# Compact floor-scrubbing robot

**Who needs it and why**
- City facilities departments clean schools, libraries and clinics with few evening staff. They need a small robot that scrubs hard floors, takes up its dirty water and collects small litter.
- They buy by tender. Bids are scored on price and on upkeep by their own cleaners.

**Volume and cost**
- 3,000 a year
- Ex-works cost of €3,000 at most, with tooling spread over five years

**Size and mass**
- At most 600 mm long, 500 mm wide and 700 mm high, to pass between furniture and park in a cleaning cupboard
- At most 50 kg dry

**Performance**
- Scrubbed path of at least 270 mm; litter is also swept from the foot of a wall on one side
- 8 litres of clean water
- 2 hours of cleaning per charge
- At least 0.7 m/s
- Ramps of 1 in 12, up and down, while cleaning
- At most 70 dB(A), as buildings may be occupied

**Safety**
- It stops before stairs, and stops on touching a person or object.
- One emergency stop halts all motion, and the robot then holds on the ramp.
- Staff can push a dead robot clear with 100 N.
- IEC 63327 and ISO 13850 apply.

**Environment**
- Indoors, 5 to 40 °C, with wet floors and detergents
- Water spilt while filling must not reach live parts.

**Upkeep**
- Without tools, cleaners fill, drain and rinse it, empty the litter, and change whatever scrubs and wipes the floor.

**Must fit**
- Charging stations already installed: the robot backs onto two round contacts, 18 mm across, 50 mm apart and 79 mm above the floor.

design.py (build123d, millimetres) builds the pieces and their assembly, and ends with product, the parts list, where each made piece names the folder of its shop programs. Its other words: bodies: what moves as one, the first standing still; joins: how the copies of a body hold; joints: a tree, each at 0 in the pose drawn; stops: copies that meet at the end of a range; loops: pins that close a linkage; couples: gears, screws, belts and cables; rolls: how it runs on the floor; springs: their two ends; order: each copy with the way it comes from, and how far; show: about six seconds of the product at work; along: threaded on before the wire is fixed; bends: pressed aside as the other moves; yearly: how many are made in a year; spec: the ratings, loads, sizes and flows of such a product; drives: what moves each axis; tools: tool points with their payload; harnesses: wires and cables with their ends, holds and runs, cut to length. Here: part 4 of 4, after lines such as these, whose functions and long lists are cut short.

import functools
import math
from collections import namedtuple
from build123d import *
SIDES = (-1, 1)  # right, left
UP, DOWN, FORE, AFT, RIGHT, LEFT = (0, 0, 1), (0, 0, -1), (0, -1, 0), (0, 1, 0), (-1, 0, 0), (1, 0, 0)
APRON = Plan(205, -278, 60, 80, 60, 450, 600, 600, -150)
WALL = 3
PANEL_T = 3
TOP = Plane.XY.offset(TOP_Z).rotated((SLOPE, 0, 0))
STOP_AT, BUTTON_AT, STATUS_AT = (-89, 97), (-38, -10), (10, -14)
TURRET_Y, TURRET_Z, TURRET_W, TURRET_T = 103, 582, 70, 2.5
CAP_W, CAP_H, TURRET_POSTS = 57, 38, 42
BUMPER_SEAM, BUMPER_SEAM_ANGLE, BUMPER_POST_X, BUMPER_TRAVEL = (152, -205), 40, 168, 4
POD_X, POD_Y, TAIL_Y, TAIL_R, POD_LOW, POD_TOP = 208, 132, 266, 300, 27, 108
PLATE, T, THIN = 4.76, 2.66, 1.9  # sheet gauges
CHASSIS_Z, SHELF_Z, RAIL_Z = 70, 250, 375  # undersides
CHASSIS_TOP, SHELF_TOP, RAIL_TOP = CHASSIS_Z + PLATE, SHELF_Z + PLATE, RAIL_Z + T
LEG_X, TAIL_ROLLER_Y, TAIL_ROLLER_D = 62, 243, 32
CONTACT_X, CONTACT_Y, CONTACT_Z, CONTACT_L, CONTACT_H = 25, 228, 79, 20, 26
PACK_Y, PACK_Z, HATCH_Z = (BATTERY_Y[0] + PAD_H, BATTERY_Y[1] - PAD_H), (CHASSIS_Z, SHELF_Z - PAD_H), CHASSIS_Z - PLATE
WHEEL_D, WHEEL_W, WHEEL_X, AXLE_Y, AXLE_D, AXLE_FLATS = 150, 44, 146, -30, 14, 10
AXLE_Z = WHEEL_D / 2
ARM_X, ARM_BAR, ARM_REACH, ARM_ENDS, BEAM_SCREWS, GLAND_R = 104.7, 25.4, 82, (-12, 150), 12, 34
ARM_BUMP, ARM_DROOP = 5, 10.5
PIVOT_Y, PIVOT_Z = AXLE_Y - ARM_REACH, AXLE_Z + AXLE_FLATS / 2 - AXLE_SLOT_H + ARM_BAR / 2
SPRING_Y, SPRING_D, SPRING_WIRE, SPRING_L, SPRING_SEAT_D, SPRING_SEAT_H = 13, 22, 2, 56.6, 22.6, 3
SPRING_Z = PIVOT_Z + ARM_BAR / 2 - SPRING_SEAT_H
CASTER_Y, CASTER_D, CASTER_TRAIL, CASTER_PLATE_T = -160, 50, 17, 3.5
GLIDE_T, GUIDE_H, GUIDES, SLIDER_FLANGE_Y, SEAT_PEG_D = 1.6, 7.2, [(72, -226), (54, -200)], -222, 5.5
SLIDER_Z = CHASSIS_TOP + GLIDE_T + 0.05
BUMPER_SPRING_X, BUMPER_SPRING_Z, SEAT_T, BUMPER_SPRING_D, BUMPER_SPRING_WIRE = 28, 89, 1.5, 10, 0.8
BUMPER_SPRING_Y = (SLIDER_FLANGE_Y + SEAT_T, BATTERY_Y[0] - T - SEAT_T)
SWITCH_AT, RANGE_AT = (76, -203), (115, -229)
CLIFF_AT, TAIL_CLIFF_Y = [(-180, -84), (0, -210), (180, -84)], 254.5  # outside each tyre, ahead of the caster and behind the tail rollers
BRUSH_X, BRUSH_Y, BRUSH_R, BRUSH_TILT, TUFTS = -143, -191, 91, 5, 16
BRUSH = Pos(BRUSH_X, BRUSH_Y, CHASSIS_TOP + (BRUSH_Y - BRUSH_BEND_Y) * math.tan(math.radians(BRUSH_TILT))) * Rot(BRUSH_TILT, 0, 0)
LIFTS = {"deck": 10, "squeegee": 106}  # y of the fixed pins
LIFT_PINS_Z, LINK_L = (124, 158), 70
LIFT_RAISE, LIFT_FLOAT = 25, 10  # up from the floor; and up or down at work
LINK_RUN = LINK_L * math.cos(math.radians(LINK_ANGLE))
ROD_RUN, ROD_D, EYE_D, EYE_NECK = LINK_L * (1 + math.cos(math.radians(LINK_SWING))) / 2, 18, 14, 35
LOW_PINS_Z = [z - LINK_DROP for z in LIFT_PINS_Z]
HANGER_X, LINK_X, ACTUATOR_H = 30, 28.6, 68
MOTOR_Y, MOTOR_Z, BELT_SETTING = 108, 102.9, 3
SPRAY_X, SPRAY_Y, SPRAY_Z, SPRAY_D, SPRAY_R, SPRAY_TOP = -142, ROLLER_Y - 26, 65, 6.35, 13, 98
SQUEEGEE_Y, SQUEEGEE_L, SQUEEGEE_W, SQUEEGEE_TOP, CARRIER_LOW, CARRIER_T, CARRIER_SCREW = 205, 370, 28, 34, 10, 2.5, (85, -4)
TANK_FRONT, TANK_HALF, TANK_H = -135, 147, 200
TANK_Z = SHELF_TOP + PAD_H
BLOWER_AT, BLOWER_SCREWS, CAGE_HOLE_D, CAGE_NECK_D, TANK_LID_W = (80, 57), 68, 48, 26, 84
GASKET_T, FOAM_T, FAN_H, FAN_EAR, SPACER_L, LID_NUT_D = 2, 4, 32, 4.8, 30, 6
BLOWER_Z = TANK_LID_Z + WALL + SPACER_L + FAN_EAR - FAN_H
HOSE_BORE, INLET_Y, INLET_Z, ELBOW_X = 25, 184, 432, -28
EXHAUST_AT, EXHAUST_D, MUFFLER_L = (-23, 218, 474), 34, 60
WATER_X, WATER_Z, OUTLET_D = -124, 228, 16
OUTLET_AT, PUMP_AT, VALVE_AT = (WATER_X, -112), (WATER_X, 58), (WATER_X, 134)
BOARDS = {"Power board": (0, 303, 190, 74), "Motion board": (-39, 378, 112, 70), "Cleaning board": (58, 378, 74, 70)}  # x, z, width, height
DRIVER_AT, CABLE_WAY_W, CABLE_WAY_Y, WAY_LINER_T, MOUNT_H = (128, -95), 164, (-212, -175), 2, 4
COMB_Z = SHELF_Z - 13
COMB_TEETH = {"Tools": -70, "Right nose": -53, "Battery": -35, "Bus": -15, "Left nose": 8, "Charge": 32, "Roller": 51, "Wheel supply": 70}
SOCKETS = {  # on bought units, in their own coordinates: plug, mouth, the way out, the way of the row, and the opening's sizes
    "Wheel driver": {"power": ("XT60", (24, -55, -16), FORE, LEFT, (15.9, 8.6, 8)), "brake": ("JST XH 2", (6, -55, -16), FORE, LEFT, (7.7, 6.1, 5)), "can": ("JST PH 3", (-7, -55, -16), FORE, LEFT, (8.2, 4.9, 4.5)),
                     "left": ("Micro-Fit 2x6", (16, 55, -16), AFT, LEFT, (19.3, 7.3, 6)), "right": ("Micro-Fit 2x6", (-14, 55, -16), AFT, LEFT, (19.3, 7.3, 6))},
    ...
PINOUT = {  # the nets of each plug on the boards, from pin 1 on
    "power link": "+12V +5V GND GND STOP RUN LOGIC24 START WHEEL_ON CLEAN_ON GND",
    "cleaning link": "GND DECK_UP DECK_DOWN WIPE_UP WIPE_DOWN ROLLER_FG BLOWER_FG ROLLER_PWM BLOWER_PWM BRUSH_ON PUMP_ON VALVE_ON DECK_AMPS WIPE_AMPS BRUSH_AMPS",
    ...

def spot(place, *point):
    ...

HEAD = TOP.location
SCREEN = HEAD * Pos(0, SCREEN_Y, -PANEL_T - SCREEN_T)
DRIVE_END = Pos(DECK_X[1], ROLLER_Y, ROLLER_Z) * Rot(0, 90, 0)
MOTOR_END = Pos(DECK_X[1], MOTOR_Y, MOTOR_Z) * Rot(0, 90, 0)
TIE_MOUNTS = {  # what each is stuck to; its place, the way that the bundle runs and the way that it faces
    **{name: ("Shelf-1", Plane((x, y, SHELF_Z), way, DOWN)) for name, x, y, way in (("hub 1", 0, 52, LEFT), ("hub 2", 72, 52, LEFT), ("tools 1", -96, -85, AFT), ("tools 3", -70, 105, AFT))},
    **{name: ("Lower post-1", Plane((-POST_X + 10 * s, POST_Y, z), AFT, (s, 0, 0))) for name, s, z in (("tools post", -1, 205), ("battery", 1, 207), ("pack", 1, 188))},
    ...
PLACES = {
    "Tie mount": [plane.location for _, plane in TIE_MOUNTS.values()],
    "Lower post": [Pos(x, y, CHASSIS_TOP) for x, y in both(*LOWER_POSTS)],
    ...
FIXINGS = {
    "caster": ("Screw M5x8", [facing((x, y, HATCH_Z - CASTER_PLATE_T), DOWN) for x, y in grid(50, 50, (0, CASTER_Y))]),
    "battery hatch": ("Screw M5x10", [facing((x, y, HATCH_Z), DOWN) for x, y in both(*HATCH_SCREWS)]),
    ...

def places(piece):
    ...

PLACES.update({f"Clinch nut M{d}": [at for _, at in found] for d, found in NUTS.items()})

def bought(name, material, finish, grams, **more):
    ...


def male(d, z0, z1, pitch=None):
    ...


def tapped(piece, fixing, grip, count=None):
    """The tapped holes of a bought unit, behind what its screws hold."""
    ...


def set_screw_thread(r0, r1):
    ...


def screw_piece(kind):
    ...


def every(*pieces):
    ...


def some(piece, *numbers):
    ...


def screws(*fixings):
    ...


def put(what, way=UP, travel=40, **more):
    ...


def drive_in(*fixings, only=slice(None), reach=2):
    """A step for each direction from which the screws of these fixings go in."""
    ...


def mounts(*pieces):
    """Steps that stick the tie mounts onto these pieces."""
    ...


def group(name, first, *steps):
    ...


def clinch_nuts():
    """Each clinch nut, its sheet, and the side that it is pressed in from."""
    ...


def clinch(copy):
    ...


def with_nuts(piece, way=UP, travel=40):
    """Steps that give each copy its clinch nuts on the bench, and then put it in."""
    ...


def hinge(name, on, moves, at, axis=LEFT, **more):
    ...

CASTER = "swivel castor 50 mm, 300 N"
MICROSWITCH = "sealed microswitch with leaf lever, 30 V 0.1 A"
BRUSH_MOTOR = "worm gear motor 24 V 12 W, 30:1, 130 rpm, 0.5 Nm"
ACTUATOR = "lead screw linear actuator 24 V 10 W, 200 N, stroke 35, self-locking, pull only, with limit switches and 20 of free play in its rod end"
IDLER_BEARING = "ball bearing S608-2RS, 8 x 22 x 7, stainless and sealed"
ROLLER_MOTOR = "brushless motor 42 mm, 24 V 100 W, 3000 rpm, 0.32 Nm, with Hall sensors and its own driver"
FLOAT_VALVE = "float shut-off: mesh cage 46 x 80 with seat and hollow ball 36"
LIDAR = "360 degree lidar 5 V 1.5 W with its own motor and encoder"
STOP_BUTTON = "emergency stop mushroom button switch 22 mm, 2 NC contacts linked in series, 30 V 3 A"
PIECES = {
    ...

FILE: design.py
    "Bump stop": bought("rubber buffer 14 x 45 with M4 stud", "rubber", "black rubber", 12, threads=[male(4, 0, 6)]),
    "Droop stop": {"bought": "FOOT 10x3"},
    "Caster plate": bought(CASTER, "steel", "zinc steel", 150),
    "Caster fork": bought(CASTER, "steel", "zinc steel", 100),
    "Caster wheel": bought(CASTER, "PA6", "grey plastic", 50),
    "Tail roller": bought("omni roller 32 x 12", "PA6", "grey plastic", 18),
    "Tail roller axle": bought("shoulder screw ISO 7379 6 x 12, M5", "stainless steel", "stainless steel", 6, threads=[male(5, 0, -9.5)]),
    "Axle nut": {"bought": "ISO7040 M5"},
    "Bush": bought("flanged polymer plain bush 8 x 10 x 5.5", "acetal (POM)", "dark grey plastic", 0.4),
    "E-clip": {"bought": "DIN6799 7"},
    "Glide washer": bought("nylon washer 8.4 x 16 x 1.6", "PA6", "white plastic", 0.3),
    "Battery": bought("LiFePO4 battery pack 25.6 V 30 Ah with BMS protection, thermistor, 30 A fuse and CAN", "ABS", "#27496d plastic", 8000),
    "Charging contacts": bought("sprung charging contact block, 2 poles 30 V 20 A", "PA6", "nickel", 120, threads=tapped("Charging contacts", "contacts", T) + tapped("Charging contacts", "tail sensor plate", T)),
    "Bumper switch": bought(MICROSWITCH, "PA6", "black plastic", 2),
    "Bumper switch lever": bought(MICROSWITCH, "stainless spring steel 301", "stainless steel", 0.2, flexible=True),
    "Range sensor": bought("time-of-flight range sensor 5 V 0.35 W, 64 zones over 60 degrees, I2C", "ABS", "black plastic", 8),
    "Cliff sensor": bought("infrared cliff sensor 5 V 0.1 W, open collector", "ABS", "black plastic", 5),
    "Brush gearmotor": bought(BRUSH_MOTOR, "zinc", "zinc steel", 340, threads=tapped("Brush gearmotor", "brush motor", T)),
    "Brush gearmotor shaft": bought(BRUSH_MOTOR, "steel", "steel", 19),
    "Bristle ring": bought("tufted polypropylene side brush ring, 16 tufts, 182 across", "PP", "#232325 plastic", 20),
    "Lift actuator": bought(ACTUATOR, "aluminium", "dark grey paint", 190, threads=tapped("Lift actuator", "actuator", PLATE, 2)),
    "Lift actuator rod": bought(ACTUATOR, "aluminium", "aluminium", 12),
    "Lift actuator eye": bought(ACTUATOR, "aluminium", "aluminium", 18),
    "Roller brush": bought("cylindrical scrub brush 70 x 300, polypropylene bristles in chevrons", "PP", "#3d5f8f plastic", 420),
    "Roller motor": bought(ROLLER_MOTOR, "aluminium", "black paint", 780, threads=tapped("Roller motor", "roller motor", T)),
    "Roller motor shaft": bought(ROLLER_MOTOR, "steel", "steel", 8),
    "Roller pulley": bought("timing pulley HTD 3M, 40 teeth, bore 8", "aluminium", "aluminium", 30, threads=[set_screw_thread(4, 18)]),
    "Motor pulley": bought("timing pulley HTD 3M, 20 teeth, bore 5", "aluminium", "aluminium", 9, threads=[set_screw_thread(2.5, 9)]),
    "Belt": bought("toothed belt HTD 234-3M-9", "rubber", "black rubber", 5),
    "Set screw": {"bought": "ISO4026 M3x4"},
    "Bearing outer ring": {"bought": "BEARING 608"},
    "Bearing inner ring": {"bought": "BEARING 608"},
    "Shaft seal": bought("radial shaft lip seal 12 x 18 x 4", "rubber NBR", "black rubber", 1),
    "Idler bearing outer ring": bought(IDLER_BEARING, "stainless steel", "stainless steel", 9),
    "Idler bearing inner ring": bought(IDLER_BEARING, "stainless steel", "stainless steel", 3),
    "Idler seal": bought("radial shaft lip seal 12 x 22 x 5", "rubber NBR", "black rubber", 2),
    "Spray grommet": bought("rubber grommet 6.3 x 10", "rubber", "black rubber", 0.5),
    "Spray elbow": bought("push-in elbow fitting, 1/4 inch to 6 mm", "acetal (POM)", "white plastic", 5),
    "Spray plug": bought("rubber tube end plug 5", "rubber EPDM", "black rubber", 0.2),
    "Suction hose": bought("stretch suction hose with spring wire helix and push-on cuffs, bore 25", "TPU", "dark grey rubber", 70, flexible=True),
    "Exhaust hose": bought("air hose with spring wire helix, bore 25", "TPU", "dark grey rubber", 25, flexible=True),
    "Hose clip": bought("spring band hose clip 28", "stainless steel", "stainless steel", 6),
    "Inlet elbow": bought("tank elbow fitting for 25 mm hose", "PP", "black plastic", 16),
    "Drain cock": bought("self-closing tank drain valve 18, opened by the quick coupling of a hose", "PP", "black plastic", 18),
    "Outlet strainer": bought("tank outlet strainer with 6 mm push-in elbow", "PP", "white plastic", 12),
    "Water pump": bought("diaphragm water pump 24 V 6 W, 0.3 l/min", "PP", "black plastic", 190),
    "Water valve": bought("solenoid water valve 24 V 3 W, normally shut", "PP", "white plastic", 90, threads=tapped("Water valve", "valve", PLATE)),
    "Level sensor": bought("optical liquid level sensor 5 V, open collector", "ABS", "white plastic", 5),
    "Float cage": bought(FLOAT_VALVE, "PP", "white plastic", 18),
    "Float ball": bought(FLOAT_VALVE, "PP", "white plastic", 6, rattles=True),
    "Blower": bought("brushless bypass vacuum blower 24 V 200 W, 15 kPa, with its own driver", "aluminium", "aluminium", 850),
    "Muffler": bought("foam-lined exhaust silencer for 25 mm hose, with a push-on cuff for a 34 mm port", "TPE", "black rubber", 40),
    "Insert": {"bought": "INSERT M4x8"},
    "Blind insert": bought("closed-end knurled heat-set insert M4 x 10", "brass", "brass", 1.4, threads=[{**male(4, 0, -9), "male": False}]),
    "Blower spacer": bought("hexagon spacer M4 x 30, male and female", "stainless steel", "stainless steel", 10, threads=[male(4, 0, -10), {**male(4, SPACER_L, SPACER_L - 10), "male": False}]),
    "Level grommet": bought("top-hat tank grommet for a 12 mm stem", "rubber EPDM", "black rubber", 2),
    "Outlet grommet": bought("top-hat tank grommet for a 16 mm stem", "rubber EPDM", "black rubber", 2.5),
    "Drain grommet": bought("top-hat tank grommet for a 18 mm stem", "rubber EPDM", "black rubber", 3),
    "Inlet grommet": bought("top-hat tank grommet for a 25 mm stem", "rubber EPDM", "black rubber", 4),
    "Clinch nut M3": {"bought": "CLINCH M3"},
    "Clinch nut M4": {"bought": "CLINCH M4"},
    "U-nut": bought("spring clip nut M4 for a 3 mm panel", "stainless spring steel 301", "stainless steel", 1.7, threads=[{**male(4, -3.5, -6.9), "male": False}]),
    "Keeper washer": {"bought": "ISO7089 M5"},
    "Magnet": {"bought": "MAGNET 10x3"},
    "Wheel driver": bought("dual hub servo driver 24 V, 2 x 15 A peak, CAN", "aluminium", "black paint", 380, threads=tapped("Wheel driver", "wheel driver", PLATE)),
    "Computer": bought("navigation computer 24 V 15 W, input 9 to 36 V, with heat sink case and wireless module", "aluminium", "aluminium", 320),
    "Screen": bought("7-inch LCD display module with capacitive touch panel and driver board, 5 V 2.5 W", "glass", "#1d1660 plastic", 190, threads=tapped("Screen", "screen", WALL + THIN)),
    "Depth camera": bought("stereo depth camera, USB, 5 V 2 W", "aluminium", "#0a0a0c paint", 110, threads=tapped("Depth camera", "camera", WALL)),
    "Speaker": bought("enclosed loudspeaker 40 x 20, 8 ohm 2 W", "ABS", "black plastic", 9),
    "Status light": bought("RGB LED bar module 5 V 0.3 W, one data line", "PC", "white plastic", 4),
    "Lidar": bought(LIDAR, "ABS", "black plastic", 35, threads=tapped("Lidar", "lidar", WALL + TURRET_T)),
    "Lidar rotor": bought(LIDAR, "ABS", "#08080a plastic", 20),
    "Stop button": bought(STOP_BUTTON, "PA6", "#d8242c plastic", 30, threads=[male(22, 0, -14, 1)]),
    "Stop button nut": bought("panel ring nut M22 x 1", "PA6", "black plastic", 3, threads=[{**male(22, 0, -5, 1), "male": False}]),
    "Power button": bought("16 mm push button switch, momentary, 36 V 2 A", "aluminium", "#26272b paint", 12, threads=[male(16, 0, -12, 1)]),
    "Power button nut": bought("panel ring nut M16 x 1", "brass", "nickel", 4, threads=[{**male(16, 0, -3, 1), "male": False}]),
    "Tie mount": bought("self-adhesive cable tie mount 13 x 13", "PA6", "white plastic", 0.4),
    "Standoff": {"bought": "STANDOFF M3x8"},
    "Light standoff": {"bought": "STANDOFF M3x4"},
    **{kind: screw_piece(kind) for kind, _ in FIXINGS.values()},
}

BODIES = {
    "frame": ["Chassis-1"],
    "caster fork": ["Caster fork-1"], "caster wheel": ["Caster wheel-1"], "lidar rotor": ["Lidar rotor-1"],
    "bumper": [*every("Bumper slider", "Bumper", "Left bumper window", "Right bumper window"), *some("Spring seat", 1, 2), *screws("bumper"),
               *(nut for nut, sheet, _ in clinch_nuts() if sheet == "Bumper slider-1")],
    "side brush": [*every("Brush gearmotor shaft", "Brush hub", "Bristle ring", "Felt seal"), every("Magnet")[-1]],
    "axle": [*every("Suspension arm", "Axle beam", "Hub motor stator", "Axle clamp"), *every("Bush")[-4:], *screws("axle clamp", "axle beam")],
    "deck": [*every("Deck hood", "Drive plate", "Belt guard", "Idler door", "Idler stub", "Bearing housing", "Shaft seal", "Roller motor", "Belt", "Left deck arm", "Right deck arm", "Debris tray", "Tray lip",
                    "Spray tube", "Spray grommet", "Spray elbow", "Spray plug", "Bearing outer ring", "Idler bearing inner ring"),
             *screws("drive plate", "belt guard", "idler door", "idler stub", "bearing housing", "roller motor", "deck arm", "tray")],
    "roller": [*every("Roller shaft", "Roller brush", "Roller pulley", "Bearing inner ring", "Idler bearing outer ring", "Idler seal"), "Set screw-1"],
    "roller motor rotor": ["Roller motor shaft-1", "Motor pulley-1", "Set screw-2"],
    "squeegee": [*every("Squeegee carrier", "Front blade", "Rear blade", "Front blade strip", "Rear blade strip", "Left squeegee arm", "Right squeegee arm", "Insert"), *screws("blades", "blade tips", "squeegee arm")],
}
JOINTS = [
    hinge("caster swivel", "frame", "caster fork", (0, CASTER_Y, HATCH_Z - 10), UP),
    hinge("suspension", "frame", "axle", (ARM_X, PIVOT_Y, PIVOT_Z), range=[-ARM_DROOP, ARM_BUMP]),
    hinge("caster wheel", "caster fork", "caster wheel", (0, CASTER_Y + CASTER_TRAIL, CASTER_D / 2)),
    hinge("side brush", "frame", "side brush", spot(BRUSH, 0, 0, 0), tuple(Plane(BRUSH).z_dir)),
    hinge("lidar", "frame", "lidar rotor", (0, TURRET_Y, TURRET_Z + 17), UP),
    {"name": "bumper", "type": "slide", "on": "frame", "moves": "bumper", "at": (0, GUIDES[0][1], SLIDER_Z), "axis": AFT, "range": [0, BUMPER_TRAVEL]},
]
STOPS = [{"joint": "bumper", "at": at, "between": ["Bumper slider-1", "Guide bush-1"]} for at in (0, BUMPER_TRAVEL)]
SPRINGS = [{"copy": f"Bumper spring-{k}", "from": ["bumper", (s * BUMPER_SPRING_X, BUMPER_SPRING_Y[0], BUMPER_SPRING_Z)], "to": ["frame", (s * BUMPER_SPRING_X, BUMPER_SPRING_Y[1], BUMPER_SPRING_Z)]} for k, s in enumerate(SIDES, 1)]
SPRINGS += [{"copy": "Suction hose-1", "from": ["squeegee", (0, SQUEEGEE_Y, SQUEEGEE_TOP + 3)], "to": ["frame", (ELBOW_X, INLET_Y, INLET_Z - 24)]}]
DRIVES = [
    {"joint": "side brush", "by": ["Brush gearmotor-1", "Brush gearmotor shaft-1"], "rated": 0.5, "peak": 1.2, "speed": 780},
    {"joint": "roller", "by": ["Roller motor-1", "Roller motor shaft-1"], "rated": 0.6, "peak": 1.2, "speed": 9000},
    {"joint": "lidar", "by": ["Lidar-1", "Lidar rotor-1"], "rated": 0.002, "peak": 0.005, "speed": 3600},
]
TANK_FITTINGS = {
    "Clean tank-1": [("Outlet strainer-1", "Outlet grommet-1", DOWN), ("Level sensor-1", "Level grommet-1", FORE)],
    "Recovery tank-1": [("Inlet elbow-1", "Inlet grommet-1", RIGHT), ("Level sensor-2", "Level grommet-2", FORE), ("Drain cock-1", "Drain grommet-1", AFT)],
}
FITTING_STEPS = {tank: [put(copy, way) for fitting, grommet, way in fittings for copy in (grommet, fitting)] for tank, fittings in TANK_FITTINGS.items()}
MAGNET_SEATS = ["Service lid-1"] * 2 + ["Right side panel-1"] * 4 + ["Left side panel-1"] * 4 + ["Shoulder shell-1"] * 4 + ["Brush hub-1"]
MAGNETS = {cover: [magnet for magnet, seat in zip(every("Magnet"), MAGNET_SEATS) if seat == cover] for cover in MAGNET_SEATS}
JOINS = [
    ["Status window-1", "Shoulder shell-1", "glue"], ["Recess liner-1", "Shoulder shell-1", "glue"],
    ["Status light-1", "Shoulder shell-1", "glue"], ["Speaker-1", "Recess liner-1", "glue"], ["Cable way liner-1", "Shelf-1", "glue"],
    ["Blower seal-1", "Blower-1", "glue"], ["Spray grommet-1", "Deck hood-1", "press"], ["Spray grommet-1", "Spray tube-1", "press"],
    ["Bristle ring-1", "Brush hub-1", "weld"],  # polypropylene, spin-welded
    ["Shaft seal-1", "Bearing housing-1", "press"], ["Idler seal-1", "Roller brush-1", "press"], ["Float cage-1", "Tank lid-1", "snap"],
    ["Tray lip-1", "Debris tray-1", "glue"], *([nut, "Rear cover-1", "clamp"] for nut in every("U-nut")),
    ["Idler bearing outer ring-1", "Roller brush-1", "press"], ["Spray plug-1", "Spray tube-1", "press"],
    ["Spray elbow-1", "Spray tube-1", "press"],  # the fitting grips with a toothed collet and seals with its own O-ring
    ["Filler cap-1", "Clean tank-1", "press"],
    *(join for tank, fittings in TANK_FITTINGS.items() for fitting, grommet, _ in fittings for join in ([grommet, tank, "press"], [fitting, grommet, "snap"])),
    ["Suction hose-1", "Inlet elbow-1", "press"], ["Hose clip-1", "Suction hose-1", "clamp"],
    ["Exhaust hose-1", "Blower-1", "press"], ["Exhaust hose-1", "Muffler-1", "press"], *([clip, "Exhaust hose-1", "clamp"] for clip in some("Hose clip", 2, 3)), ["Muffler-1", "Rear cover-1", "press"],
    # The inserts are melted in, and the plastic fills their knurls
    *([insert, "Squeegee carrier-1", "press"] for insert in every("Insert")), *([insert, "Recovery tank-1", "press"] for insert in every("Blind insert")),
    *([magnet, seat, "press" if seat == "Brush hub-1" else "glue"] for magnet, seat in zip(every("Magnet"), MAGNET_SEATS)),
    *([magnet, steel, "magnet"] for magnet, steel in zip(every("Magnet"), every("Rear stay", "Panel catch", "Keeper washer", "Brush gearmotor shaft"))),
    *([keeper, "Top panel-1", "glue"] for keeper in every("Keeper washer")),
    *([mount, on, "glue"] for mount, (on, _) in zip(every("Tie mount"), TIE_MOUNTS.values())),
    # Nuts and standoffs are clinched: the sheet flows into their grooves
    *([nut, sheet, "press"] for nut, sheet, _ in clinch_nuts()),
    *([standoff, "Electronics box-1", "press"] for standoff in every("Standoff")),
    *([standoff, bracket, "press"] for standoff, bracket in zip(every("Light standoff"), every("Lower light bracket", "Upper light bracket"))),
    *([pad, on, "glue"] for pad, on in zip(every("Pad"), [*["Shelf-1"] * 6, *every("Tank strap") * 2, *every("Battery stop")])),
    *([clip, pin, "snap"] for clip, pin in zip(every("E-clip"), every("Link pin", "Pivot pin"))),
]
LOOPS, WHEEL_STEPS, LINK_STEPS, LIFT_STEPS, LIGHT_STEPS, PANEL_STEPS = [], [], [], {}, {"Lower": [], "Upper": []}, []

for k, (s, side) in enumerate(zip(SIDES, ("right", "left")), 1):
    out, inward, arm, bushes, pair = (s, 0, 0), (-s, 0, 0), f"Suspension arm-{k}", some("Bush", 15 + 2 * k, 16 + 2 * k), slice(2 * k - 2, 2 * k)
    stator, rotor, panel = f"Hub motor stator-{k}", f"Hub motor rotor-{k}", f"{side.title()} side panel-1"
    BODIES[f"{side} wheel"] = [rotor, f"Tyre-{k}"]
    BODIES[f"{side} tail roller"] = [f"Tail roller-{k}"]
    JOINTS += [hinge(f"{side} wheel", "axle", f"{side} wheel", (s * WHEEL_X, AXLE_Y, AXLE_Z)),
               hinge(f"{side} tail roller", "frame", f"{side} tail roller", (s * (LEG_X - 6), TAIL_ROLLER_Y, TAIL_ROLLER_D / 2))]
    STOPS += [{"joint": "suspension", "at": at, "between": [arm, f"{stop} stop-{k}"]} for at, stop in ((ARM_BUMP, "Bump"), (-ARM_DROOP, "Droop"))]
    SPRINGS += [{"copy": f"Suspension spring-{k}", "from": ["axle", (s * ARM_X, SPRING_Y, SPRING_Z)], "to": ["frame", (s * ARM_X, SPRING_Y, SPRING_Z + SPRING_L)]}]
    DRIVES += [{"joint": f"{side} wheel", "by": [stator, rotor], "rated": 5, "peak": 10, "speed": 612, "brake": True}]
    JOINS += [*([bush, arm, "press"] for bush in bushes), [f"Light diffuser-{k}", panel, "glue"], [f"{side.title()} bumper window-1", "Bumper-1", "glue"],
              [f"Droop stop-{k}", f"Spring bracket-{k}", "glue"],
              [f"Spring seat-{k}", "Bumper slider-1", "glue"], [f"Spring seat-{k + 2}", "Battery stop-1", "glue"],
              [f"Bearing outer ring-{k}", "Bearing housing-1", "press"], [f"Bearing inner ring-{k}", "Roller shaft-1", "press"]]
    WHEEL_STEPS += [group(f"{side} drive", arm, put(bushes[0], RIGHT), put(bushes[1], LEFT), put([stator, rotor, f"Tyre-{k}"], out), put(f"Axle clamp-{k}", DOWN), *drive_in("axle clamp", only=pair)),
                    put(f"@{side} drive", DOWN, 60), put(f"Pivot pin-{k}", out), put(f"E-clip-{8 + k}", UP, 15)]
    for level, n, way in (("Lower", k, DOWN), ("Upper", k + 2, UP)):
        name = f"{side} {level.lower()} light bracket"
        LIGHT_STEPS[level] += [group(name, f"{level} light bracket-{k}", put(f"Light standoff-{n}", inward, 6)), put(f"@{name}", way)]
    PANEL_STEPS += [group(f"{side} side", panel, put(MAGNETS[panel], inward, 10), put(f"Light diffuser-{k}", inward)), put(f"@{side} side", out, 60)]

for k, (lift, y) in enumerate(LIFTS.items(), 1):
    case, ram, eye, pins = f"Lift actuator-{k}", f"Lift actuator rod-{k}", f"Lift actuator eye-{k}", (4 * k - 2, 4 * k)
    BODIES[f"{lift} rod"], BODIES[f"{lift} eye"] = [ram], [eye]
    BODIES[lift] += [*some("Link pin", *pins), *some("E-clip", *pins)]
    JOINTS += [{"name": f"{lift} lift", "type": "slide", "on": "frame", "moves": f"{lift} rod", "at": (0, y + ROD_RUN, SHELF_Z - ACTUATOR_H), "axis": UP, "range": [-LIFT_FLOAT, LIFT_RAISE]},
               {"name": f"{lift} float", "type": "slide", "on": f"{lift} rod", "moves": f"{lift} eye", "at": (0, y + ROD_RUN, LOW_PINS_Z[1] + EYE_NECK), "axis": UP, "range": [0, 2 * LIFT_FLOAT]}]
    for n, level in ((2 * k - 1, "lower"), (2 * k, "upper")):
        link, bushes = f"Lift link-{n}", some("Bush", *range(4 * n - 3, 4 * n + 1))
        BODIES[f"{lift} {level} link"] = [link, *bushes]
        JOINS += [[bush, link, "press"] for bush in bushes]
        LINK_STEPS += [group(f"link {n}", link, put(bushes[::2], RIGHT), put(bushes[1::2], LEFT)), put(f"@link {n}", AFT, 30), put(f"Link pin-{2 * n - 1}", LEFT, 70), put(f"E-clip-{2 * n - 1}", UP, 12)]
    JOINTS += [hinge(f"{lift} lower link", "frame", f"{lift} lower link", (0, y, LIFT_PINS_Z[0])), hinge(f"{lift} upper link", "frame", f"{lift} upper link", (0, y, LIFT_PINS_Z[1])),
               hinge(f"{lift} pivot", f"{lift} lower link", lift, (0, y + LINK_RUN, LOW_PINS_Z[0]))]
    LOOPS += [{"between": [f"{lift} upper link", lift], "at": (0, y + LINK_RUN, LOW_PINS_Z[1]), "axis": LEFT},
              {"between": [f"{lift} eye", lift], "at": (0, y + LINK_RUN, LOW_PINS_Z[1]), "axis": LEFT, "type": "slot", "along": AFT}]
    STOPS += [{"joint": f"{lift} lift", "at": at, "between": [ram, case]} for at in (-LIFT_FLOAT, LIFT_RAISE)]
    STOPS += [{"joint": f"{lift} float", "at": at, "between": [eye, ram]} for at in (0, 2 * LIFT_FLOAT)]
    DRIVES += [{"joint": f"{lift} lift", "by": [case, ram], "rated": 200, "peak": 300, "speed": 10}]
    LIFT_STEPS[lift] = [put(f"@{lift}", DOWN if lift == "deck" else AFT, 160), {"put": some("Link pin", *pins), "path": [(70, 0, 0), (0, -20, 0), (120, 0, 0)]}, put(some("E-clip", *pins), UP, 12)]

JOINTS += [hinge("roller", "deck", "roller", spot(DRIVE_END, 0, 0, -7)), hinge("roller motor rotor", "deck", "roller motor rotor", spot(MOTOR_END, 0, 0, -10))]

ORDER = [
    # The shelf, with the lifts, the deck, the squeegee and the water gear hung under it
    {"put": ["Shelf-1"]},
    put(every("Upper post")), *drive_in("upper post foot"), put("Cable way liner-1"), put(some("Pad", 1, 2), DOWN),
    *with_nuts("Lift hanger", DOWN), *drive_in("hanger"), *mounts("Shelf"),
    *LINK_STEPS,
    *(put([f"Lift actuator-{k}", f"Lift actuator rod-{k}", f"Lift actuator eye-{k}"], DOWN, 150) for k in (1, 2)), *drive_in("actuator"),
    put(["Water pump-1", "Water valve-1", "Wheel driver-1", "Cable comb-1"], DOWN), *drive_in("pump", "valve", "wheel driver", "comb"),
    group("roller drive", "Bearing housing-1", put("Shaft seal-1", RIGHT), *(put([f"Bearing outer ring-{k}", f"Bearing inner ring-{k}"], LEFT) for k in (1, 2)),
          put("Roller shaft-1", RIGHT), put("Drive plate-1", LEFT), *drive_in("bearing housing"), put(["Roller motor-1", "Roller motor shaft-1"], RIGHT), *drive_in("roller motor"),
          put(["Roller pulley-1", "Motor pulley-1"], LEFT), put(every("Set screw"), UP, 20)),
    group("roller", "Roller brush-1", put(["Idler bearing outer ring-1", "Idler bearing inner ring-1"], RIGHT), put("Idler seal-1", RIGHT)),
    group("door", "Idler door-1", put("Idler stub-1", LEFT), *drive_in("idler stub")),
    group("deck", "Deck hood-1", put("Spray tube-1", DOWN, 90), put("Spray grommet-1"), put("Spray elbow-1"), put("@roller drive", LEFT, 110), *drive_in("drive plate"), put("Spray plug-1", LEFT),
          {"put": ["Belt-1"], "in_place": "wound"},  # the endless belt is slipped over the pulleys with the motor slid in
          put("Belt guard-1", LEFT), *drive_in("belt guard"), put("@roller", RIGHT, 310), put("@door", RIGHT), *drive_in("idler door"),
          put(["Left deck arm-1", "Right deck arm-1"]), *drive_in("deck arm")),
    *LIFT_STEPS["deck"],
    group("squeegee", "Squeegee carrier-1", put(every("Insert")), put("Front blade-1", FORE), put("Front blade strip-1", FORE), put("Rear blade-1", AFT), put("Rear blade strip-1", AFT), *drive_in("blades", "blade tips"),
          put(["Left squeegee arm-1", "Right squeegee arm-1"]), *drive_in("squeegee arm")),
    *LIFT_STEPS["squeegee"],
    *with_nuts("Right tail leg", AFT, 120), *with_nuts("Left tail leg", AFT, 120), *drive_in("tail leg"), *mounts("Left tail leg"),
    group("contacts", "Charging contacts-1", put("Tail sensor plate-1", DOWN), *drive_in("tail sensor plate"), put("Cliff sensor-4"), *drive_in("cliff sensor", only=slice(6, 8))),
    put("@contacts", AFT), *drive_in("contacts"), *LIGHT_STEPS["Lower"], *drive_in("light on shelf"),
    put(every("Tail roller"), DOWN), put("Tail roller axle-1", LEFT, 24), put("Tail roller axle-2", RIGHT, 24), put("Axle nut-1", RIGHT, 10), put("Axle nut-2", LEFT, 10),
    # The chassis, with the running gear, the bumper's slide and the low sensors; then the battery, from below
    group("chassis", "Chassis-1", *with_nuts("Wing bracket", DOWN), *drive_in("wing bracket"),
          put(every("Pivot bracket")), *drive_in("pivot bracket"), *WHEEL_STEPS,
          *with_nuts("Cheek"), *drive_in("cheek foot"),
          *(step for k, s in enumerate(SIDES, 1) for step in (
              group(f"spring {k}", f"Spring bracket-{k}", *clinch(f"Spring bracket-{k}"), put(f"Bump stop-{k}", DOWN, 8), {"put": [f"Suspension spring-{k}"], "path": [[0, 0, -35], [40 * s, 0, 0]]}, put(f"Droop stop-{k}", UP, 5)),
              put(f"@spring {k}", AFT, 45))),
          *drive_in("spring bracket"), put("Axle beam-1", AFT), *drive_in("axle beam"),
          put(every("Battery stop")), *drive_in("battery stop"), put(some("Spring seat", 3, 4), FORE, 6),
          put(every("Glide washer")), *with_nuts("Bumper slider"), put(every("Guide bush")), *drive_in("guide"), put(some("Spring seat", 1, 2), AFT, 6), put(every("Bumper spring")),
          *(put([f"Bumper switch-{k}", f"Bumper switch lever-{k}"]) for k in (1, 2)), put(every("Range sensor") + some("Cliff sensor", 1, 2, 3)),
          *drive_in("bumper switch", "range sensor"), *drive_in("cliff sensor", only=slice(6)),
          put("Brush bracket-1"), *drive_in("brush bracket"), put(["Brush gearmotor-1", "Brush gearmotor shaft-1"], tuple(Plane(BRUSH).z_dir)), *drive_in("brush motor"),
          put("Pad-11", AFT), put("Pad-12", FORE), put(every("Lower post")), *drive_in("lower post foot"), *mounts("Lower post", "Cheek", "Chassis")),
    put("@chassis", DOWN, 250), *drive_in("lower post head", "cheek head"),
    group("battery hatch", "Battery hatch-1", put(["Caster plate-1", "Caster fork-1", "Caster wheel-1"], DOWN), *drive_in("caster")),
    put("Battery-1", DOWN, 200), put("@battery hatch", DOWN), *drive_in("battery hatch"),
    # Electronics and tanks
    put(some("Panel catch", 1, 2, 5, 6)), *drive_in("catch on shelf"), *with_nuts("Side rail"), *drive_in("upper post head"), put(some("Panel catch", 3, 4, 7, 8)), *drive_in("catch on rail"),
    *with_nuts("Rear stay"), *drive_in("stay"), put(some("Pad", 3, 4, 5, 6)),
    *LIGHT_STEPS["Upper"], *drive_in("light on rail"), put("Light board-1", RIGHT), put("Light board-2", LEFT), *drive_in("light board"),
    group("box", "Electronics box-1", put(every("Standoff"), AFT, 10)), put("@box", UP, 140), *drive_in("box"),
    put(every(*BOARDS), FORE), *drive_in("boards"),
    group("tank lid", "Tank lid-1", put(["Float cage-1", "Float ball-1"], DOWN)),
    group("recovery tank", "Recovery tank-1", put(every("Blind insert")), *FITTING_STEPS["Recovery tank-1"][:-1], put("Hatch gasket-1"), put("Hatch lid-1"), *drive_in("hatch lid"),
          put("Tank gasket-1"), put("@tank lid", UP, 90), put(every("Blower spacer")), put("Blower seal-1"), put("Blower-1"), put("Blower clamp ring-1"), *drive_in("blower")),
    put("@recovery tank", UP, 300), put("Drain cock-1", AFT), put("Hose clip-1", DOWN, 15), {"put": ["Suction hose-1"], "in_place": "threaded"},
    group("clean tank", "Clean tank-1", *FITTING_STEPS["Clean tank-1"], put("Filler cap-1")), put("@clean tank", UP, 320),
    put(some("Pad", 7, 8, 9, 10)), *with_nuts("Tank strap", UP, 100), *mounts("Side rail", "Tank strap"), *drive_in("tank strap"),
    # Covers
    put("Front shell-1", FORE, 210), *drive_in("shell on shelf", "shell on rail", reach=180),
    group("rear cover", "Rear cover-1", put("Muffler-1", FORE), put(every("U-nut"), AFT, 20)), put("@rear cover", AFT, 140), *drive_in("rear cover", reach=70),
    put("Hose clip-2", RIGHT, 15), put("Hose clip-3", FORE, 15), {"put": ["Exhaust hose-1"], "in_place": "threaded"},
    {"put": ["Tail guard-1"], "path": [(0, 20, 0), (0, 0, 40), (0, 130, 0)]}, *drive_in("tail guard", "pods"),
    group("turret", "Turret base-1", put(["Lidar-1", "Lidar rotor-1"]), put("Turret cap-1")),
    group("recess", "Recess liner-1", put("Depth camera-1", FORE, 60), *drive_in("camera"), put("Speaker-1", AFT)),
    group("head", "Shoulder shell-1", put(MAGNETS["Shoulder shell-1"]), put("@recess", FORE, 70), put("@turret"), *drive_in("lidar", "turret"),
          put(["Screen-1", "Stop button-1", "Power button-1"], tuple(TOP.z_dir)), put(["Stop button nut-1", "Power button nut-1", "Status light-1"], tuple(-TOP.z_dir)), *with_nuts("Screen bracket", tuple(-TOP.z_dir)), *drive_in("screen"),
          put("Computer-1", tuple(-TOP.z_dir)), *drive_in("computer"), *mounts("Screen bracket", "Shoulder shell")),
    put("@head", UP, 150), *drive_in("head"),
    group("top panel", "Top panel-1", put(every("Keeper washer"), tuple(-TOP.z_dir))), {"put": ["@top panel"], "path": [tuple(TOP.z_dir * 3), (0, 0, 80)]}, put("Status window-1", tuple(TOP.z_dir)),
    group("service lid", "Service lid-1", put(MAGNETS["Service lid-1"], FORE, 10)), {"put": ["@service lid"], "path": [(0, T + 2.1, 0), tuple(TOP.y_dir * 130)]},
    put("Right wing-1", RIGHT), put("Left wing-1", LEFT), *drive_in("wing", "wing side"),
    group("bumper", "Bumper-1", put(["Left bumper window-1", "Right bumper window-1"], AFT, 20)), put("@bumper", FORE, 80), *drive_in("bumper"),
    group("tray", "Debris tray-1", put("Tray lip-1")), put("@tray", RIGHT, 340), *drive_in("tray"),
    put("Felt seal-1", tuple(-Plane(BRUSH).z_dir)), group("side brush", "Brush hub-1", put(MAGNETS["Brush hub-1"], tuple(-Plane(BRUSH).z_dir)), put("Bristle ring-1", tuple(-Plane(BRUSH).z_dir))),
    put("@side brush", tuple(-Plane(BRUSH).z_dir)),
    *PANEL_STEPS,
]

# ---- Wiring and water hoses
# VBAT     25.6 V, from the battery through its BMS and 30 A fuse: harness "Battery" (6 mm2, XT90). "Charge" (AWG14) feeds it from the tail's contacts through a 15 A fuse and an ideal diode.
# WHEEL24  15 A fuse, relay K1 (16 A): "Wheel supply" (AWG14) to the wheel driver, which runs both hub motors and reads their Hall sensors and encoders ("Right hub", "Left hub"); CAN by "Bus".
# BRAKE24  1 A fuse behind K1, relay K3: by "Wheel supply", the driver's brake terminals and the hub leads to both spring brakes, 0.25 A each. With no current they hold 2 x 6 Nm; a 6 degree ramp asks 2 x 2.
# CLEAN24  20 A fuse, relay K2 (30 A): "Cleaning supply" (AWG12) to the cleaning board; from there blower (8 A, "Blower") and roller motor (4 A, "Roller"), each with its own fuse and driver,
#          and by "Tools" both lifts and the side brush (DRV8870 bridges, limited to 1.3 A), pump and valve (MOSFETs behind a 1 A fuse).
# LOGIC24  3 A fuse: both converters, and the computer ("Power link", then "Head").
# +12V 2 A and +5V 2 A, from the power board's converters: motion board ("Power link"), light strips and level sensors ("Right side", "Left side"),
#          bumper switches, range and cliff sensors ("Right nose", "Left nose"; the tail's by "Charge"). The computer feeds "Lidar", "Screen", "Camera", "Speaker" and "Status".
# The stop button ("Head") lies in the supply of the three relays' coils: it cuts wheels and tools and lets the brakes close. The relays stay out until the operator starts again.
def board(name, ref):
    return {"board": f"{name} board-1", "ref": ref}


def socket(piece, name):
    by, at, out, row, _ = SOCKETS[piece][name]
    mouth = Plane(places(piece)[0] * Plane(at, x_dir=row, z_dir=out).location)
    return {"on": f"{piece}-1", "by": by, "at": tuple(mouth.origin), "out": tuple(mouth.z_dir), "row": tuple(mouth.x_dir)}


def lead(copy, at, out, by="lead", **more):
    return {"on": copy, "by": by, "at": tuple(at), "out": tuple(out), **more}


def tie(copy, at, along):
    return {"tie": copy, "at": tuple(at), "along": tuple(along)}


def mount(name, d):
    plane = TIE_MOUNTS[name][1]
    return tie(f"Tie mount-{list(TIE_MOUNTS).index(name) + 1}", plane.origin + plane.z_dir * (MOUNT_H + d / 2), plane.x_dir)


def comb(name, d):
    return tie("Cable comb-1", (COMB_TEETH[name], CABLE_WAY_Y[0] + d / 2, COMB_Z), UP)


def wires(nets, first, ends, size, amps, start="board"):
    """Wires from consecutive pins of one end to the pins of others; ends: how many each takes."""
    pins = [f"{end}.{k + 1}" for end, count in ends.items() for k in range(count)]
    found = []
    for pin, (net, to) in enumerate(zip(PINOUT.get(nets, nets).split()[first - 1:], pins), first):
        supply = net[0] == "+" or net.endswith("24") or net in ("VBAT", "CHARGE")
        colour = "black" if net == "GND" else "red" if supply else ("blue", "yellow", "green", "white", "orange", "violet")[pin % 6]
        found.append([net, f"{start}.{pin}", to, f"{size} {colour}", amps])
    return found


def harness(name, after, ends, holds, runs, wire_list=(), **more):
    return {"name": name, "after": after, "ends": ends, "holds": holds, "runs": runs, "wires": list(wire_list), **more}


def braid(*via):
    return {"via": list(via), "cover": "braid"}


def twisted(*via):
    return {"via": list(via), "cover": "twisted"}


def hose(name, after, a, b, *via):
    return harness(name, after, {"a": lead(*a, "fitting"), "b": lead(*b, "fitting")}, {}, [["a", *via, "b"]], cables=[{"kind": "PU hose", "d": 6, "from": "a", "to": "b"}])


BOARDS_IN, TANKS_IN, HEAD_BUILT = screws("boards")[0], screws("tank strap")[0], every("Tie mount")[-1]
HUB_NETS = "U V W +5V GND HALL_A HALL_B HALL_C ENC_A ENC_B BRAKE24 BRAKE_GND"
HARNESSES = [
    harness("Battery", BOARDS_IN, {"board": board("Power", "J1"), "pack": socket("Battery", "power")}, {"comb": comb("Battery", 11), "post": mount("battery", 11)},
            [braid("board", 84, "comb", 120, (-45, -212, 200), (-75, -205, 200), "post", 180, (-105, -120, 207), (-140, -75, 207), "pack")], wires("GND VBAT", 1, {"pack": 2}, "6 mm2 silicone", 25)),
    harness("Power link", BOARDS_IN, {"board": board("Power", "J5"), "motion": board("Motion", "J1")}, {},
            [["board", 60, (-69, -180, 340), "motion"]], wires("power link", 1, {"motion": 7}, "AWG22", 2) + wires("power link", 1, {"motion": 11}, "AWG26", 0.1)[7:]),
    harness("Cleaning link", BOARDS_IN, {"board": board("Motion", "J7"), "cleaning": board("Cleaning", "J2")}, {},
            [["board", 70, (15, -182, 378), "cleaning"]], wires("cleaning link", 1, {"cleaning": 15}, "AWG26", 0.1)),
    harness("Cleaning supply", BOARDS_IN, {"board": {**board("Power", "J4"), "keyed": "blue sleeve"}, "cleaning": {**board("Cleaning", "J1"), "keyed": "blue sleeve"}}, {},
            [["board", 90, (77, -200, 336), "cleaning"]], wires("GND CLEAN24", 1, {"cleaning": 2}, "AWG12 silicone", 14)),
    harness("Wheel supply", BOARDS_IN,
            {"board": {**board("Power", "J3"), "keyed": "black housing"}, "relay": board("Power", "J6"), "driver": socket("Wheel driver", "power"), "brakes": socket("Wheel driver", "brake")},
            {"comb": comb("Wheel supply", 8), "fork": {"at": (118, -203, 222), "along": LEFT}},
            [braid("board", 85, "comb", 72, (85, -208, 212), "fork", 58, "driver"), braid("relay", 90, "comb"), ["fork", 60, "brakes"]],
            wires("GND WHEEL24", 1, {"driver": 2}, "AWG14 silicone", 10) + wires("brake", 1, {"brakes": 2}, "AWG24", 0.5, "relay")),
    harness("Bus", BOARDS_IN, {"board": board("Motion", "J8"), "pack": socket("Battery", "can"), "driver": socket("Wheel driver", "can")},
            {"comb": comb("Bus", 3.5), "left": mount("bus", 2), "right": mount("pack", 2.5)},
            [twisted("board", 150, (-20, -195, 335), "comb"), twisted("comb", 140, (-30, -200, 185), (-70, -197, 184), "right", 115, (-100, -95, 188), "pack"),
             twisted("comb", 145, (5, -200, 220), (70, -195, 234), "left", 41, "driver")],
            wires("bus", 1, {"pack": 4, "driver": 3}, "AWG26", 0.1)),
    harness("Charge", BOARDS_IN,
            {"board": {**board("Power", "J2"), "keyed": "red sleeve"}, "motion": board("Motion", "J10"), "contacts": lead("Charging contacts-1", (50, CONTACT_Y, CONTACT_Z + 2), FORE),
             "cliff": lead("Cliff sensor-4", spot(PLACES["Cliff sensor"][3], 0, 0, 12), UP)},
            {"comb": comb("Charge", 7.5), **{f"m{k}": mount(f"charge {k}", 7.5) for k in (1, 2, 3, 4)}},
            [braid("board", 63, "comb", 145, (55, -200, 190), (108, -198, 186), "m1", 183, "m2", 155, (80, 90, 185), "m3", 72, "m4", 70, "contacts"),
             braid("motion", 155, (15, -195, 330), "comb"), ["m4", 120, (42, 212, 97), (20, 240, 96), "cliff"]],
            wires("GND CHARGE", 1, {"contacts": 2}, "AWG14 silicone", 10) + wires("tail", 1, {"cliff": 3}, "AWG26", 0.1, "motion")),
    harness("Roller", BOARDS_IN, {"board": {**board("Cleaning", "J4"), "keyed": "red housing"}, "motor": lead("Roller motor-1", (125, MOTOR_Y, MOTOR_Z + 21), UP)},
            {"comb": comb("Roller", 5.5), **{f"m{k}": mount(f"roller {k}", 5.3) for k in (1, 2)}},
            [braid("board", 180, (62, -205, 360), "comb", 115, (66, -200, 203), (110, -195, 204), "m1", 183, "m2", 165, (112, 80, 198), "motor")],
            wires("roller", 1, {"motor": 4}, "AWG20 silicone", 4)),
    harness("Tools", BOARDS_IN,
            {"board": board("Cleaning", "J5"), **{lift: lead(f"Lift actuator-{k}", (-22, y + ROD_RUN, 225), RIGHT) for k, (lift, y) in enumerate(LIFTS.items(), 1)},
             "brush": lead("Brush gearmotor-1", spot(BRUSH, 0, 66, T + 35), Plane(BRUSH).z_dir), "pump": lead("Water pump-1", (PUMP_AT[0] + 14, PUMP_AT[1], 205), LEFT),
             "valve": lead("Water valve-1", (VALVE_AT[0], VALVE_AT[1] - 11, 205), FORE)},
            {"comb": comb("Tools", 6.5), "post": mount("tools post", 6), **{f"m{k}": mount(f"tools {k}", d) for k, d in ((1, 6), (2, 6), (3, 2.5))}},
            [braid("board", 220, (35, -205, 345), (-45, -218, 310), "comb", 95, (-88, -210, 215), (-112, -197, 205), "post", 100, "m1", 103, "m2"),
             ["post", 125, (-135, -130, 175), "brush"], ["m2", 65, "pump"], ["m2", 130, (-100, 85, 215), "valve"], ["m2", 120, (-75, 72, 230), "deck"], ["m2", 100, "m3", 105, (-52, 138, 232), (-48, 166, 226), "squeegee"]],
            wires("tools", 1, dict.fromkeys(("deck", "squeegee", "brush", "pump", "valve"), 2), "AWG24", 1)),
    harness("Blower", TANKS_IN, {"board": {**board("Cleaning", "J3"), "keyed": "white housing"}, "blower": lead("Blower-1", (BLOWER_AT[0] + 29, BLOWER_AT[1], BLOWER_Z + 50), LEFT)},
            {f"m{k}": mount(f"strap {k}", 6.2) for k in (1, 2)},
            [braid("board", 160, (92, -186, 418), (122, -160, 455), "m1", 104, "m2", 105, (145, 40, 485), "blower")],
            wires("blower", 1, {"blower": 2}, "AWG16 silicone", 8) + wires("blower", 1, {"blower": 4}, "AWG22 silicone", 0.1)[2:]),
    harness("Head", TANKS_IN,
            {"board": board("Motion", "J6"), "power": socket("Computer", "power"), "link": socket("Computer", "link"),
             "stop": lead("Stop button-1", spot(HEAD, *STOP_AT, -PANEL_T - 36), -TOP.z_dir, "spade 2.8", row=LEFT, pitch=8),
             "button": lead("Power button-1", spot(HEAD, *BUTTON_AT, -PANEL_T - 26), -TOP.z_dir, "spade 2.8", row=LEFT, pitch=7)},
            {"fork": {"at": (-80, -158, 462), "along": UP}, "bracket": mount("head", 3.5), "m1": mount("buttons", 3.5), "m2": mount("stop", 2.5)},
            [["board", 130, (-65, -178, 408), (-85, -168, 432), "fork", 45, "bracket", 118, spot(SCREEN, -74, 45, -18), "m1", 83, "m2", 95, (-85, 85, 500), "stop"], ["m1", 85, (-58, -5, 485), "button"],
             ["fork", 120, (-55, -165, 481), (0, -166, 480), "power"], ["fork", 90, (-50, -158, 476), "link"]],
            wires("head", 1, {"power": 2}, "AWG22", 2) + wires("head", 3, {"link": 3}, "AWG26", 0.1) + wires("head", 6, {"stop": 2, "button": 2}, "AWG22", 0.2)),
    harness("Lidar", HEAD_BUILT, {"board": socket("Computer", "lidar"), "lidar": socket("Lidar", "data")}, {"m": mount("lidar", 2.5)},
            [twisted("board", 125, "m", 90, (0, 92, 552), "lidar")], wires("+5V GND DATA SPEED", 1, {"lidar": 4}, "AWG28", 0.3)),
    harness("Screen", HEAD_BUILT, {"board": socket("Computer", "screen"), "screen": socket("Screen", "video")}, {},
            [twisted("board", 120, spot(SCREEN, -42, 62, -22), spot(SCREEN, -60, 30, -30), "screen")], wires("+5V GND D0N D0P D1N D1P D2N D2P CLKN CLKP DIM GND SCL SDA TOUCH", 1, {"screen": 15}, "AWG30", 0.5)),
    harness("Speaker", HEAD_BUILT, {"board": socket("Computer", "sound"), "speaker": lead("Speaker-1", spot(PLACES["Speaker"][0], 20, 0, 4), LEFT)}, {},
            [twisted("board", 70, "speaker")], wires("SOUND_P SOUND_N", 1, {"speaker": 2}, "AWG28", 0.5)),
    harness("Status", HEAD_BUILT, {"board": socket("Computer", "status"), "light": lead("Status light-1", spot(PLACES["Status light"][0], 20, 0, -3), -TOP.z_dir)}, {},
            [twisted("board", 75, "light")], wires("+5V GND DATA", 1, {"light": 3}, "AWG28", 0.1)),
    harness("Camera", HEAD_BUILT, {"a": socket("Computer", "camera"), "b": socket("Depth camera", "usb")}, {}, [["a", 130, (96, -112, 484), (88, -128, 467), (58, -133, 463), "b"]],
            cables=[{"kind": "USB cable", "d": 3, "from": "a", "to": "b", "amps": 0.5}]),
    hose("Tank hose", "@clean tank", ("Outlet strainer-1", (OUTLET_AT[0], OUTLET_AT[1] + 15, WATER_Z), AFT), ("Water pump-1", (PUMP_AT[0], PUMP_AT[1] - 28, WATER_Z), FORE), 128),
    hose("Pump hose", "@clean tank", ("Water pump-1", (PUMP_AT[0], PUMP_AT[1] + 28, WATER_Z), AFT), ("Water valve-1", (VALVE_AT[0], VALVE_AT[1] - 22, WATER_Z), FORE), 26),
    hose("Spray hose", "@clean tank", ("Water valve-1", (VALVE_AT[0] + 22, VALVE_AT[1], WATER_Z), LEFT), ("Spray elbow-1", (SPRAY_X + 16, SPRAY_Y, SPRAY_TOP + 4), LEFT), 195, (-62, 118, 165)),
]

for k, (s, side) in enumerate(zip(SIDES, ("right", "left")), 1):
    hub_holds, hub_run = (({"m1": mount("hub 1", 6), "m2": mount("hub 2", 6)}, [160, (-82, 50, 182), (-55, 52, 228), "m1", 74, "m2", 115, (108, 35, 238)]), ({}, [170, (115, 50, 178), (142, 25, 222)]))[k - 1]
    outer = f"Cliff sensor-{2 * k - 1}"
    cliffs = {"middle": lead("Cliff sensor-2", (*CLIFF_AT[1], CHASSIS_TOP + 12), UP)} if side == "left" else {}
    cliffs["outer"] = lead(outer, spot(PLACES["Cliff sensor"][2 * k - 2], 0, -7, 9), FORE)
    nose = {"switch": lead(f"Bumper switch-{k}", (s * SWITCH_AT[0], SWITCH_AT[1] - 3, CHASSIS_TOP + 6.4), UP), "range": lead(f"Range sensor-{k}", (s * RANGE_AT[0], RANGE_AT[1] + 6, CHASSIS_TOP + 11), AFT), **cliffs}
    hub_wires = [wire for first, last, size, amps in ((0, 3, "AWG20 silicone", 4.5), (3, 10, "AWG28", 0.1), (10, 12, "AWG26", 0.3)) for wire in wires(HUB_NETS, 1, {"motor": last}, size, amps)[first:]]
    HARNESSES += [
        harness(f"{side.title()} hub", screws("cheek head")[0],
                {"motor": lead(f"Hub motor stator-{k}", (s * ARM_X, AXLE_Y - 7, AXLE_Z + GLAND_R), FORE), "board": {**socket("Wheel driver", side), "keyed": "by its length"}},
                {"cheek": mount(f"{side} hub", 6), **hub_holds}, [braid("motor", 175, (s * 102, -78, 138), (s * 97, -40, 170), "cheek", *hub_run, "board")], hub_wires),
        harness(f"{side.title()} nose", BOARDS_IN, {"board": board("Motion", f"J{k + 1}"), **nose},
                {"comb": comb(f"{side.title()} nose", 5), "post": mount(f"nose {k}", 4.5), "floor": mount(f"cliff {k}", 2)},
                [braid("board", 145, "comb", (120, 150)[k - 1], (s * 65, -222, 195), (s * 90, -200, 174), "post"), ["post", 88, "switch"], ["post", 95, "range"], ["post", 140, (s * 135, -190, 122), (s * 174, -178, 108), "floor", 60, "outer"],
                 *[braid("comb", 152, "middle")] * (side == "left")],
                wires(f"{side} nose", 1, {"switch": 2, "range": 4, **dict.fromkeys(cliffs, 3)}, "AWG26", 0.1)),
        harness(f"{side.title()} side", TANKS_IN,
                {"board": {**board("Motion", f"J{k + 3}"), "keyed": "by its length"}, "light": {"board": f"Light board-{k}", "ref": "J1"}, "level": lead(f"Level sensor-{k}", spot(PLACES["Level sensor"][k - 1], 0, 0, 10), FORE)},
                {"fork": {"at": (s * 100, -182, 396), "along": LEFT}, **{n: mount(f"rail {k}{n}", 2) for n in "ab"}},
                [["board", *([40], [135, (40, -198, 400)])[k - 1], "fork", 90, (s * 145, -165, 388), "a", 84, (s * 155, -100, 388), "b", 115, (s * 154, 0, 405), "light"],
                 ["fork", *([156, (-118, -152, 385), (-114, -158, 320)], [58])[k - 1], "level"]],
                wires(PINOUT[f"{side} side"].replace(" +5V", ">LIGHT +5V"), 1, {"light": 2, "level": 3}, "AWG26", 0.15)),
    ]


def lifts_at(height):
    """Both lifts at a height; below 0 the floor carries the tools."""
    return {joint: value for lift in LIFTS for joint, value in ((f"{lift} lift", height), (f"{lift} float", max(-height, 0)))}


product = {
    "name": "Compact autonomous floor scrubber",
    "yearly": 3000,
    "pieces": PIECES, "bodies": BODIES, "joins": JOINS, "joints": JOINTS, "stops": STOPS, "loops": LOOPS, "springs": SPRINGS, "drives": DRIVES,
    "couples": [{"follows": "roller motor rotor", "drive": "roller", "between": ["Motor pulley-1", "Roller pulley-1"], "belt": "Belt-1"}],
    "bends": [[lever, "Bumper slider-1"] for lever in every("Bumper switch lever")],
    "rolls": {"along": FORE, "wheels": [["right wheel", "Tyre-1"], ["left wheel", "Tyre-2"], ["caster wheel", "Caster wheel-1"], ["right tail roller", "Tail roller-1"], ["left tail roller", "Tail roller-2"]]},
    "tools": [{"on": "Clean tank-1", "at": (-TANK_HALF / 2, 22, TANK_Z + TANK_H / 2), "payload_kg": 8.4}],
    "order": ORDER,
    "harnesses": HARNESSES,
    "show": [
        {"light": True, "seconds": 0.3},
        {"move": lifts_at(-LIFT_FLOAT), "seconds": 0.3},
        {"move": {"roll": 450, "side brush": 1440, "roller": 3600, "lidar": 2160}, "seconds": 2.2, "steady": True},
        {"move": {**lifts_at(0), "lidar": 2520}, "seconds": 0.3},
        {"move": {**lifts_at(LIFT_RAISE), "lidar": 3240}, "seconds": 1},
        {"move": {"roll": 0, "lidar": 4320}, "seconds": 1.3},
        {"move": {**lifts_at(0), "side brush": 2160, "roller": 5400, "lidar": 5400}, "seconds": 1.1},
    ],
    "spec": {
        "size": [POD_X - BRUSH_X + BRUSH_R, TAIL_Y - APRON.front, TURRET_Z + CAP_H], "volts": 25.6, "run_hours": 2,
        "grams": 45000,
        "flows": [{"of": "air", "in": (0, SQUEEGEE_Y, SQUEEGEE_TOP + 5), "out": EXHAUST_AT, "bore": 18}],
    },
}
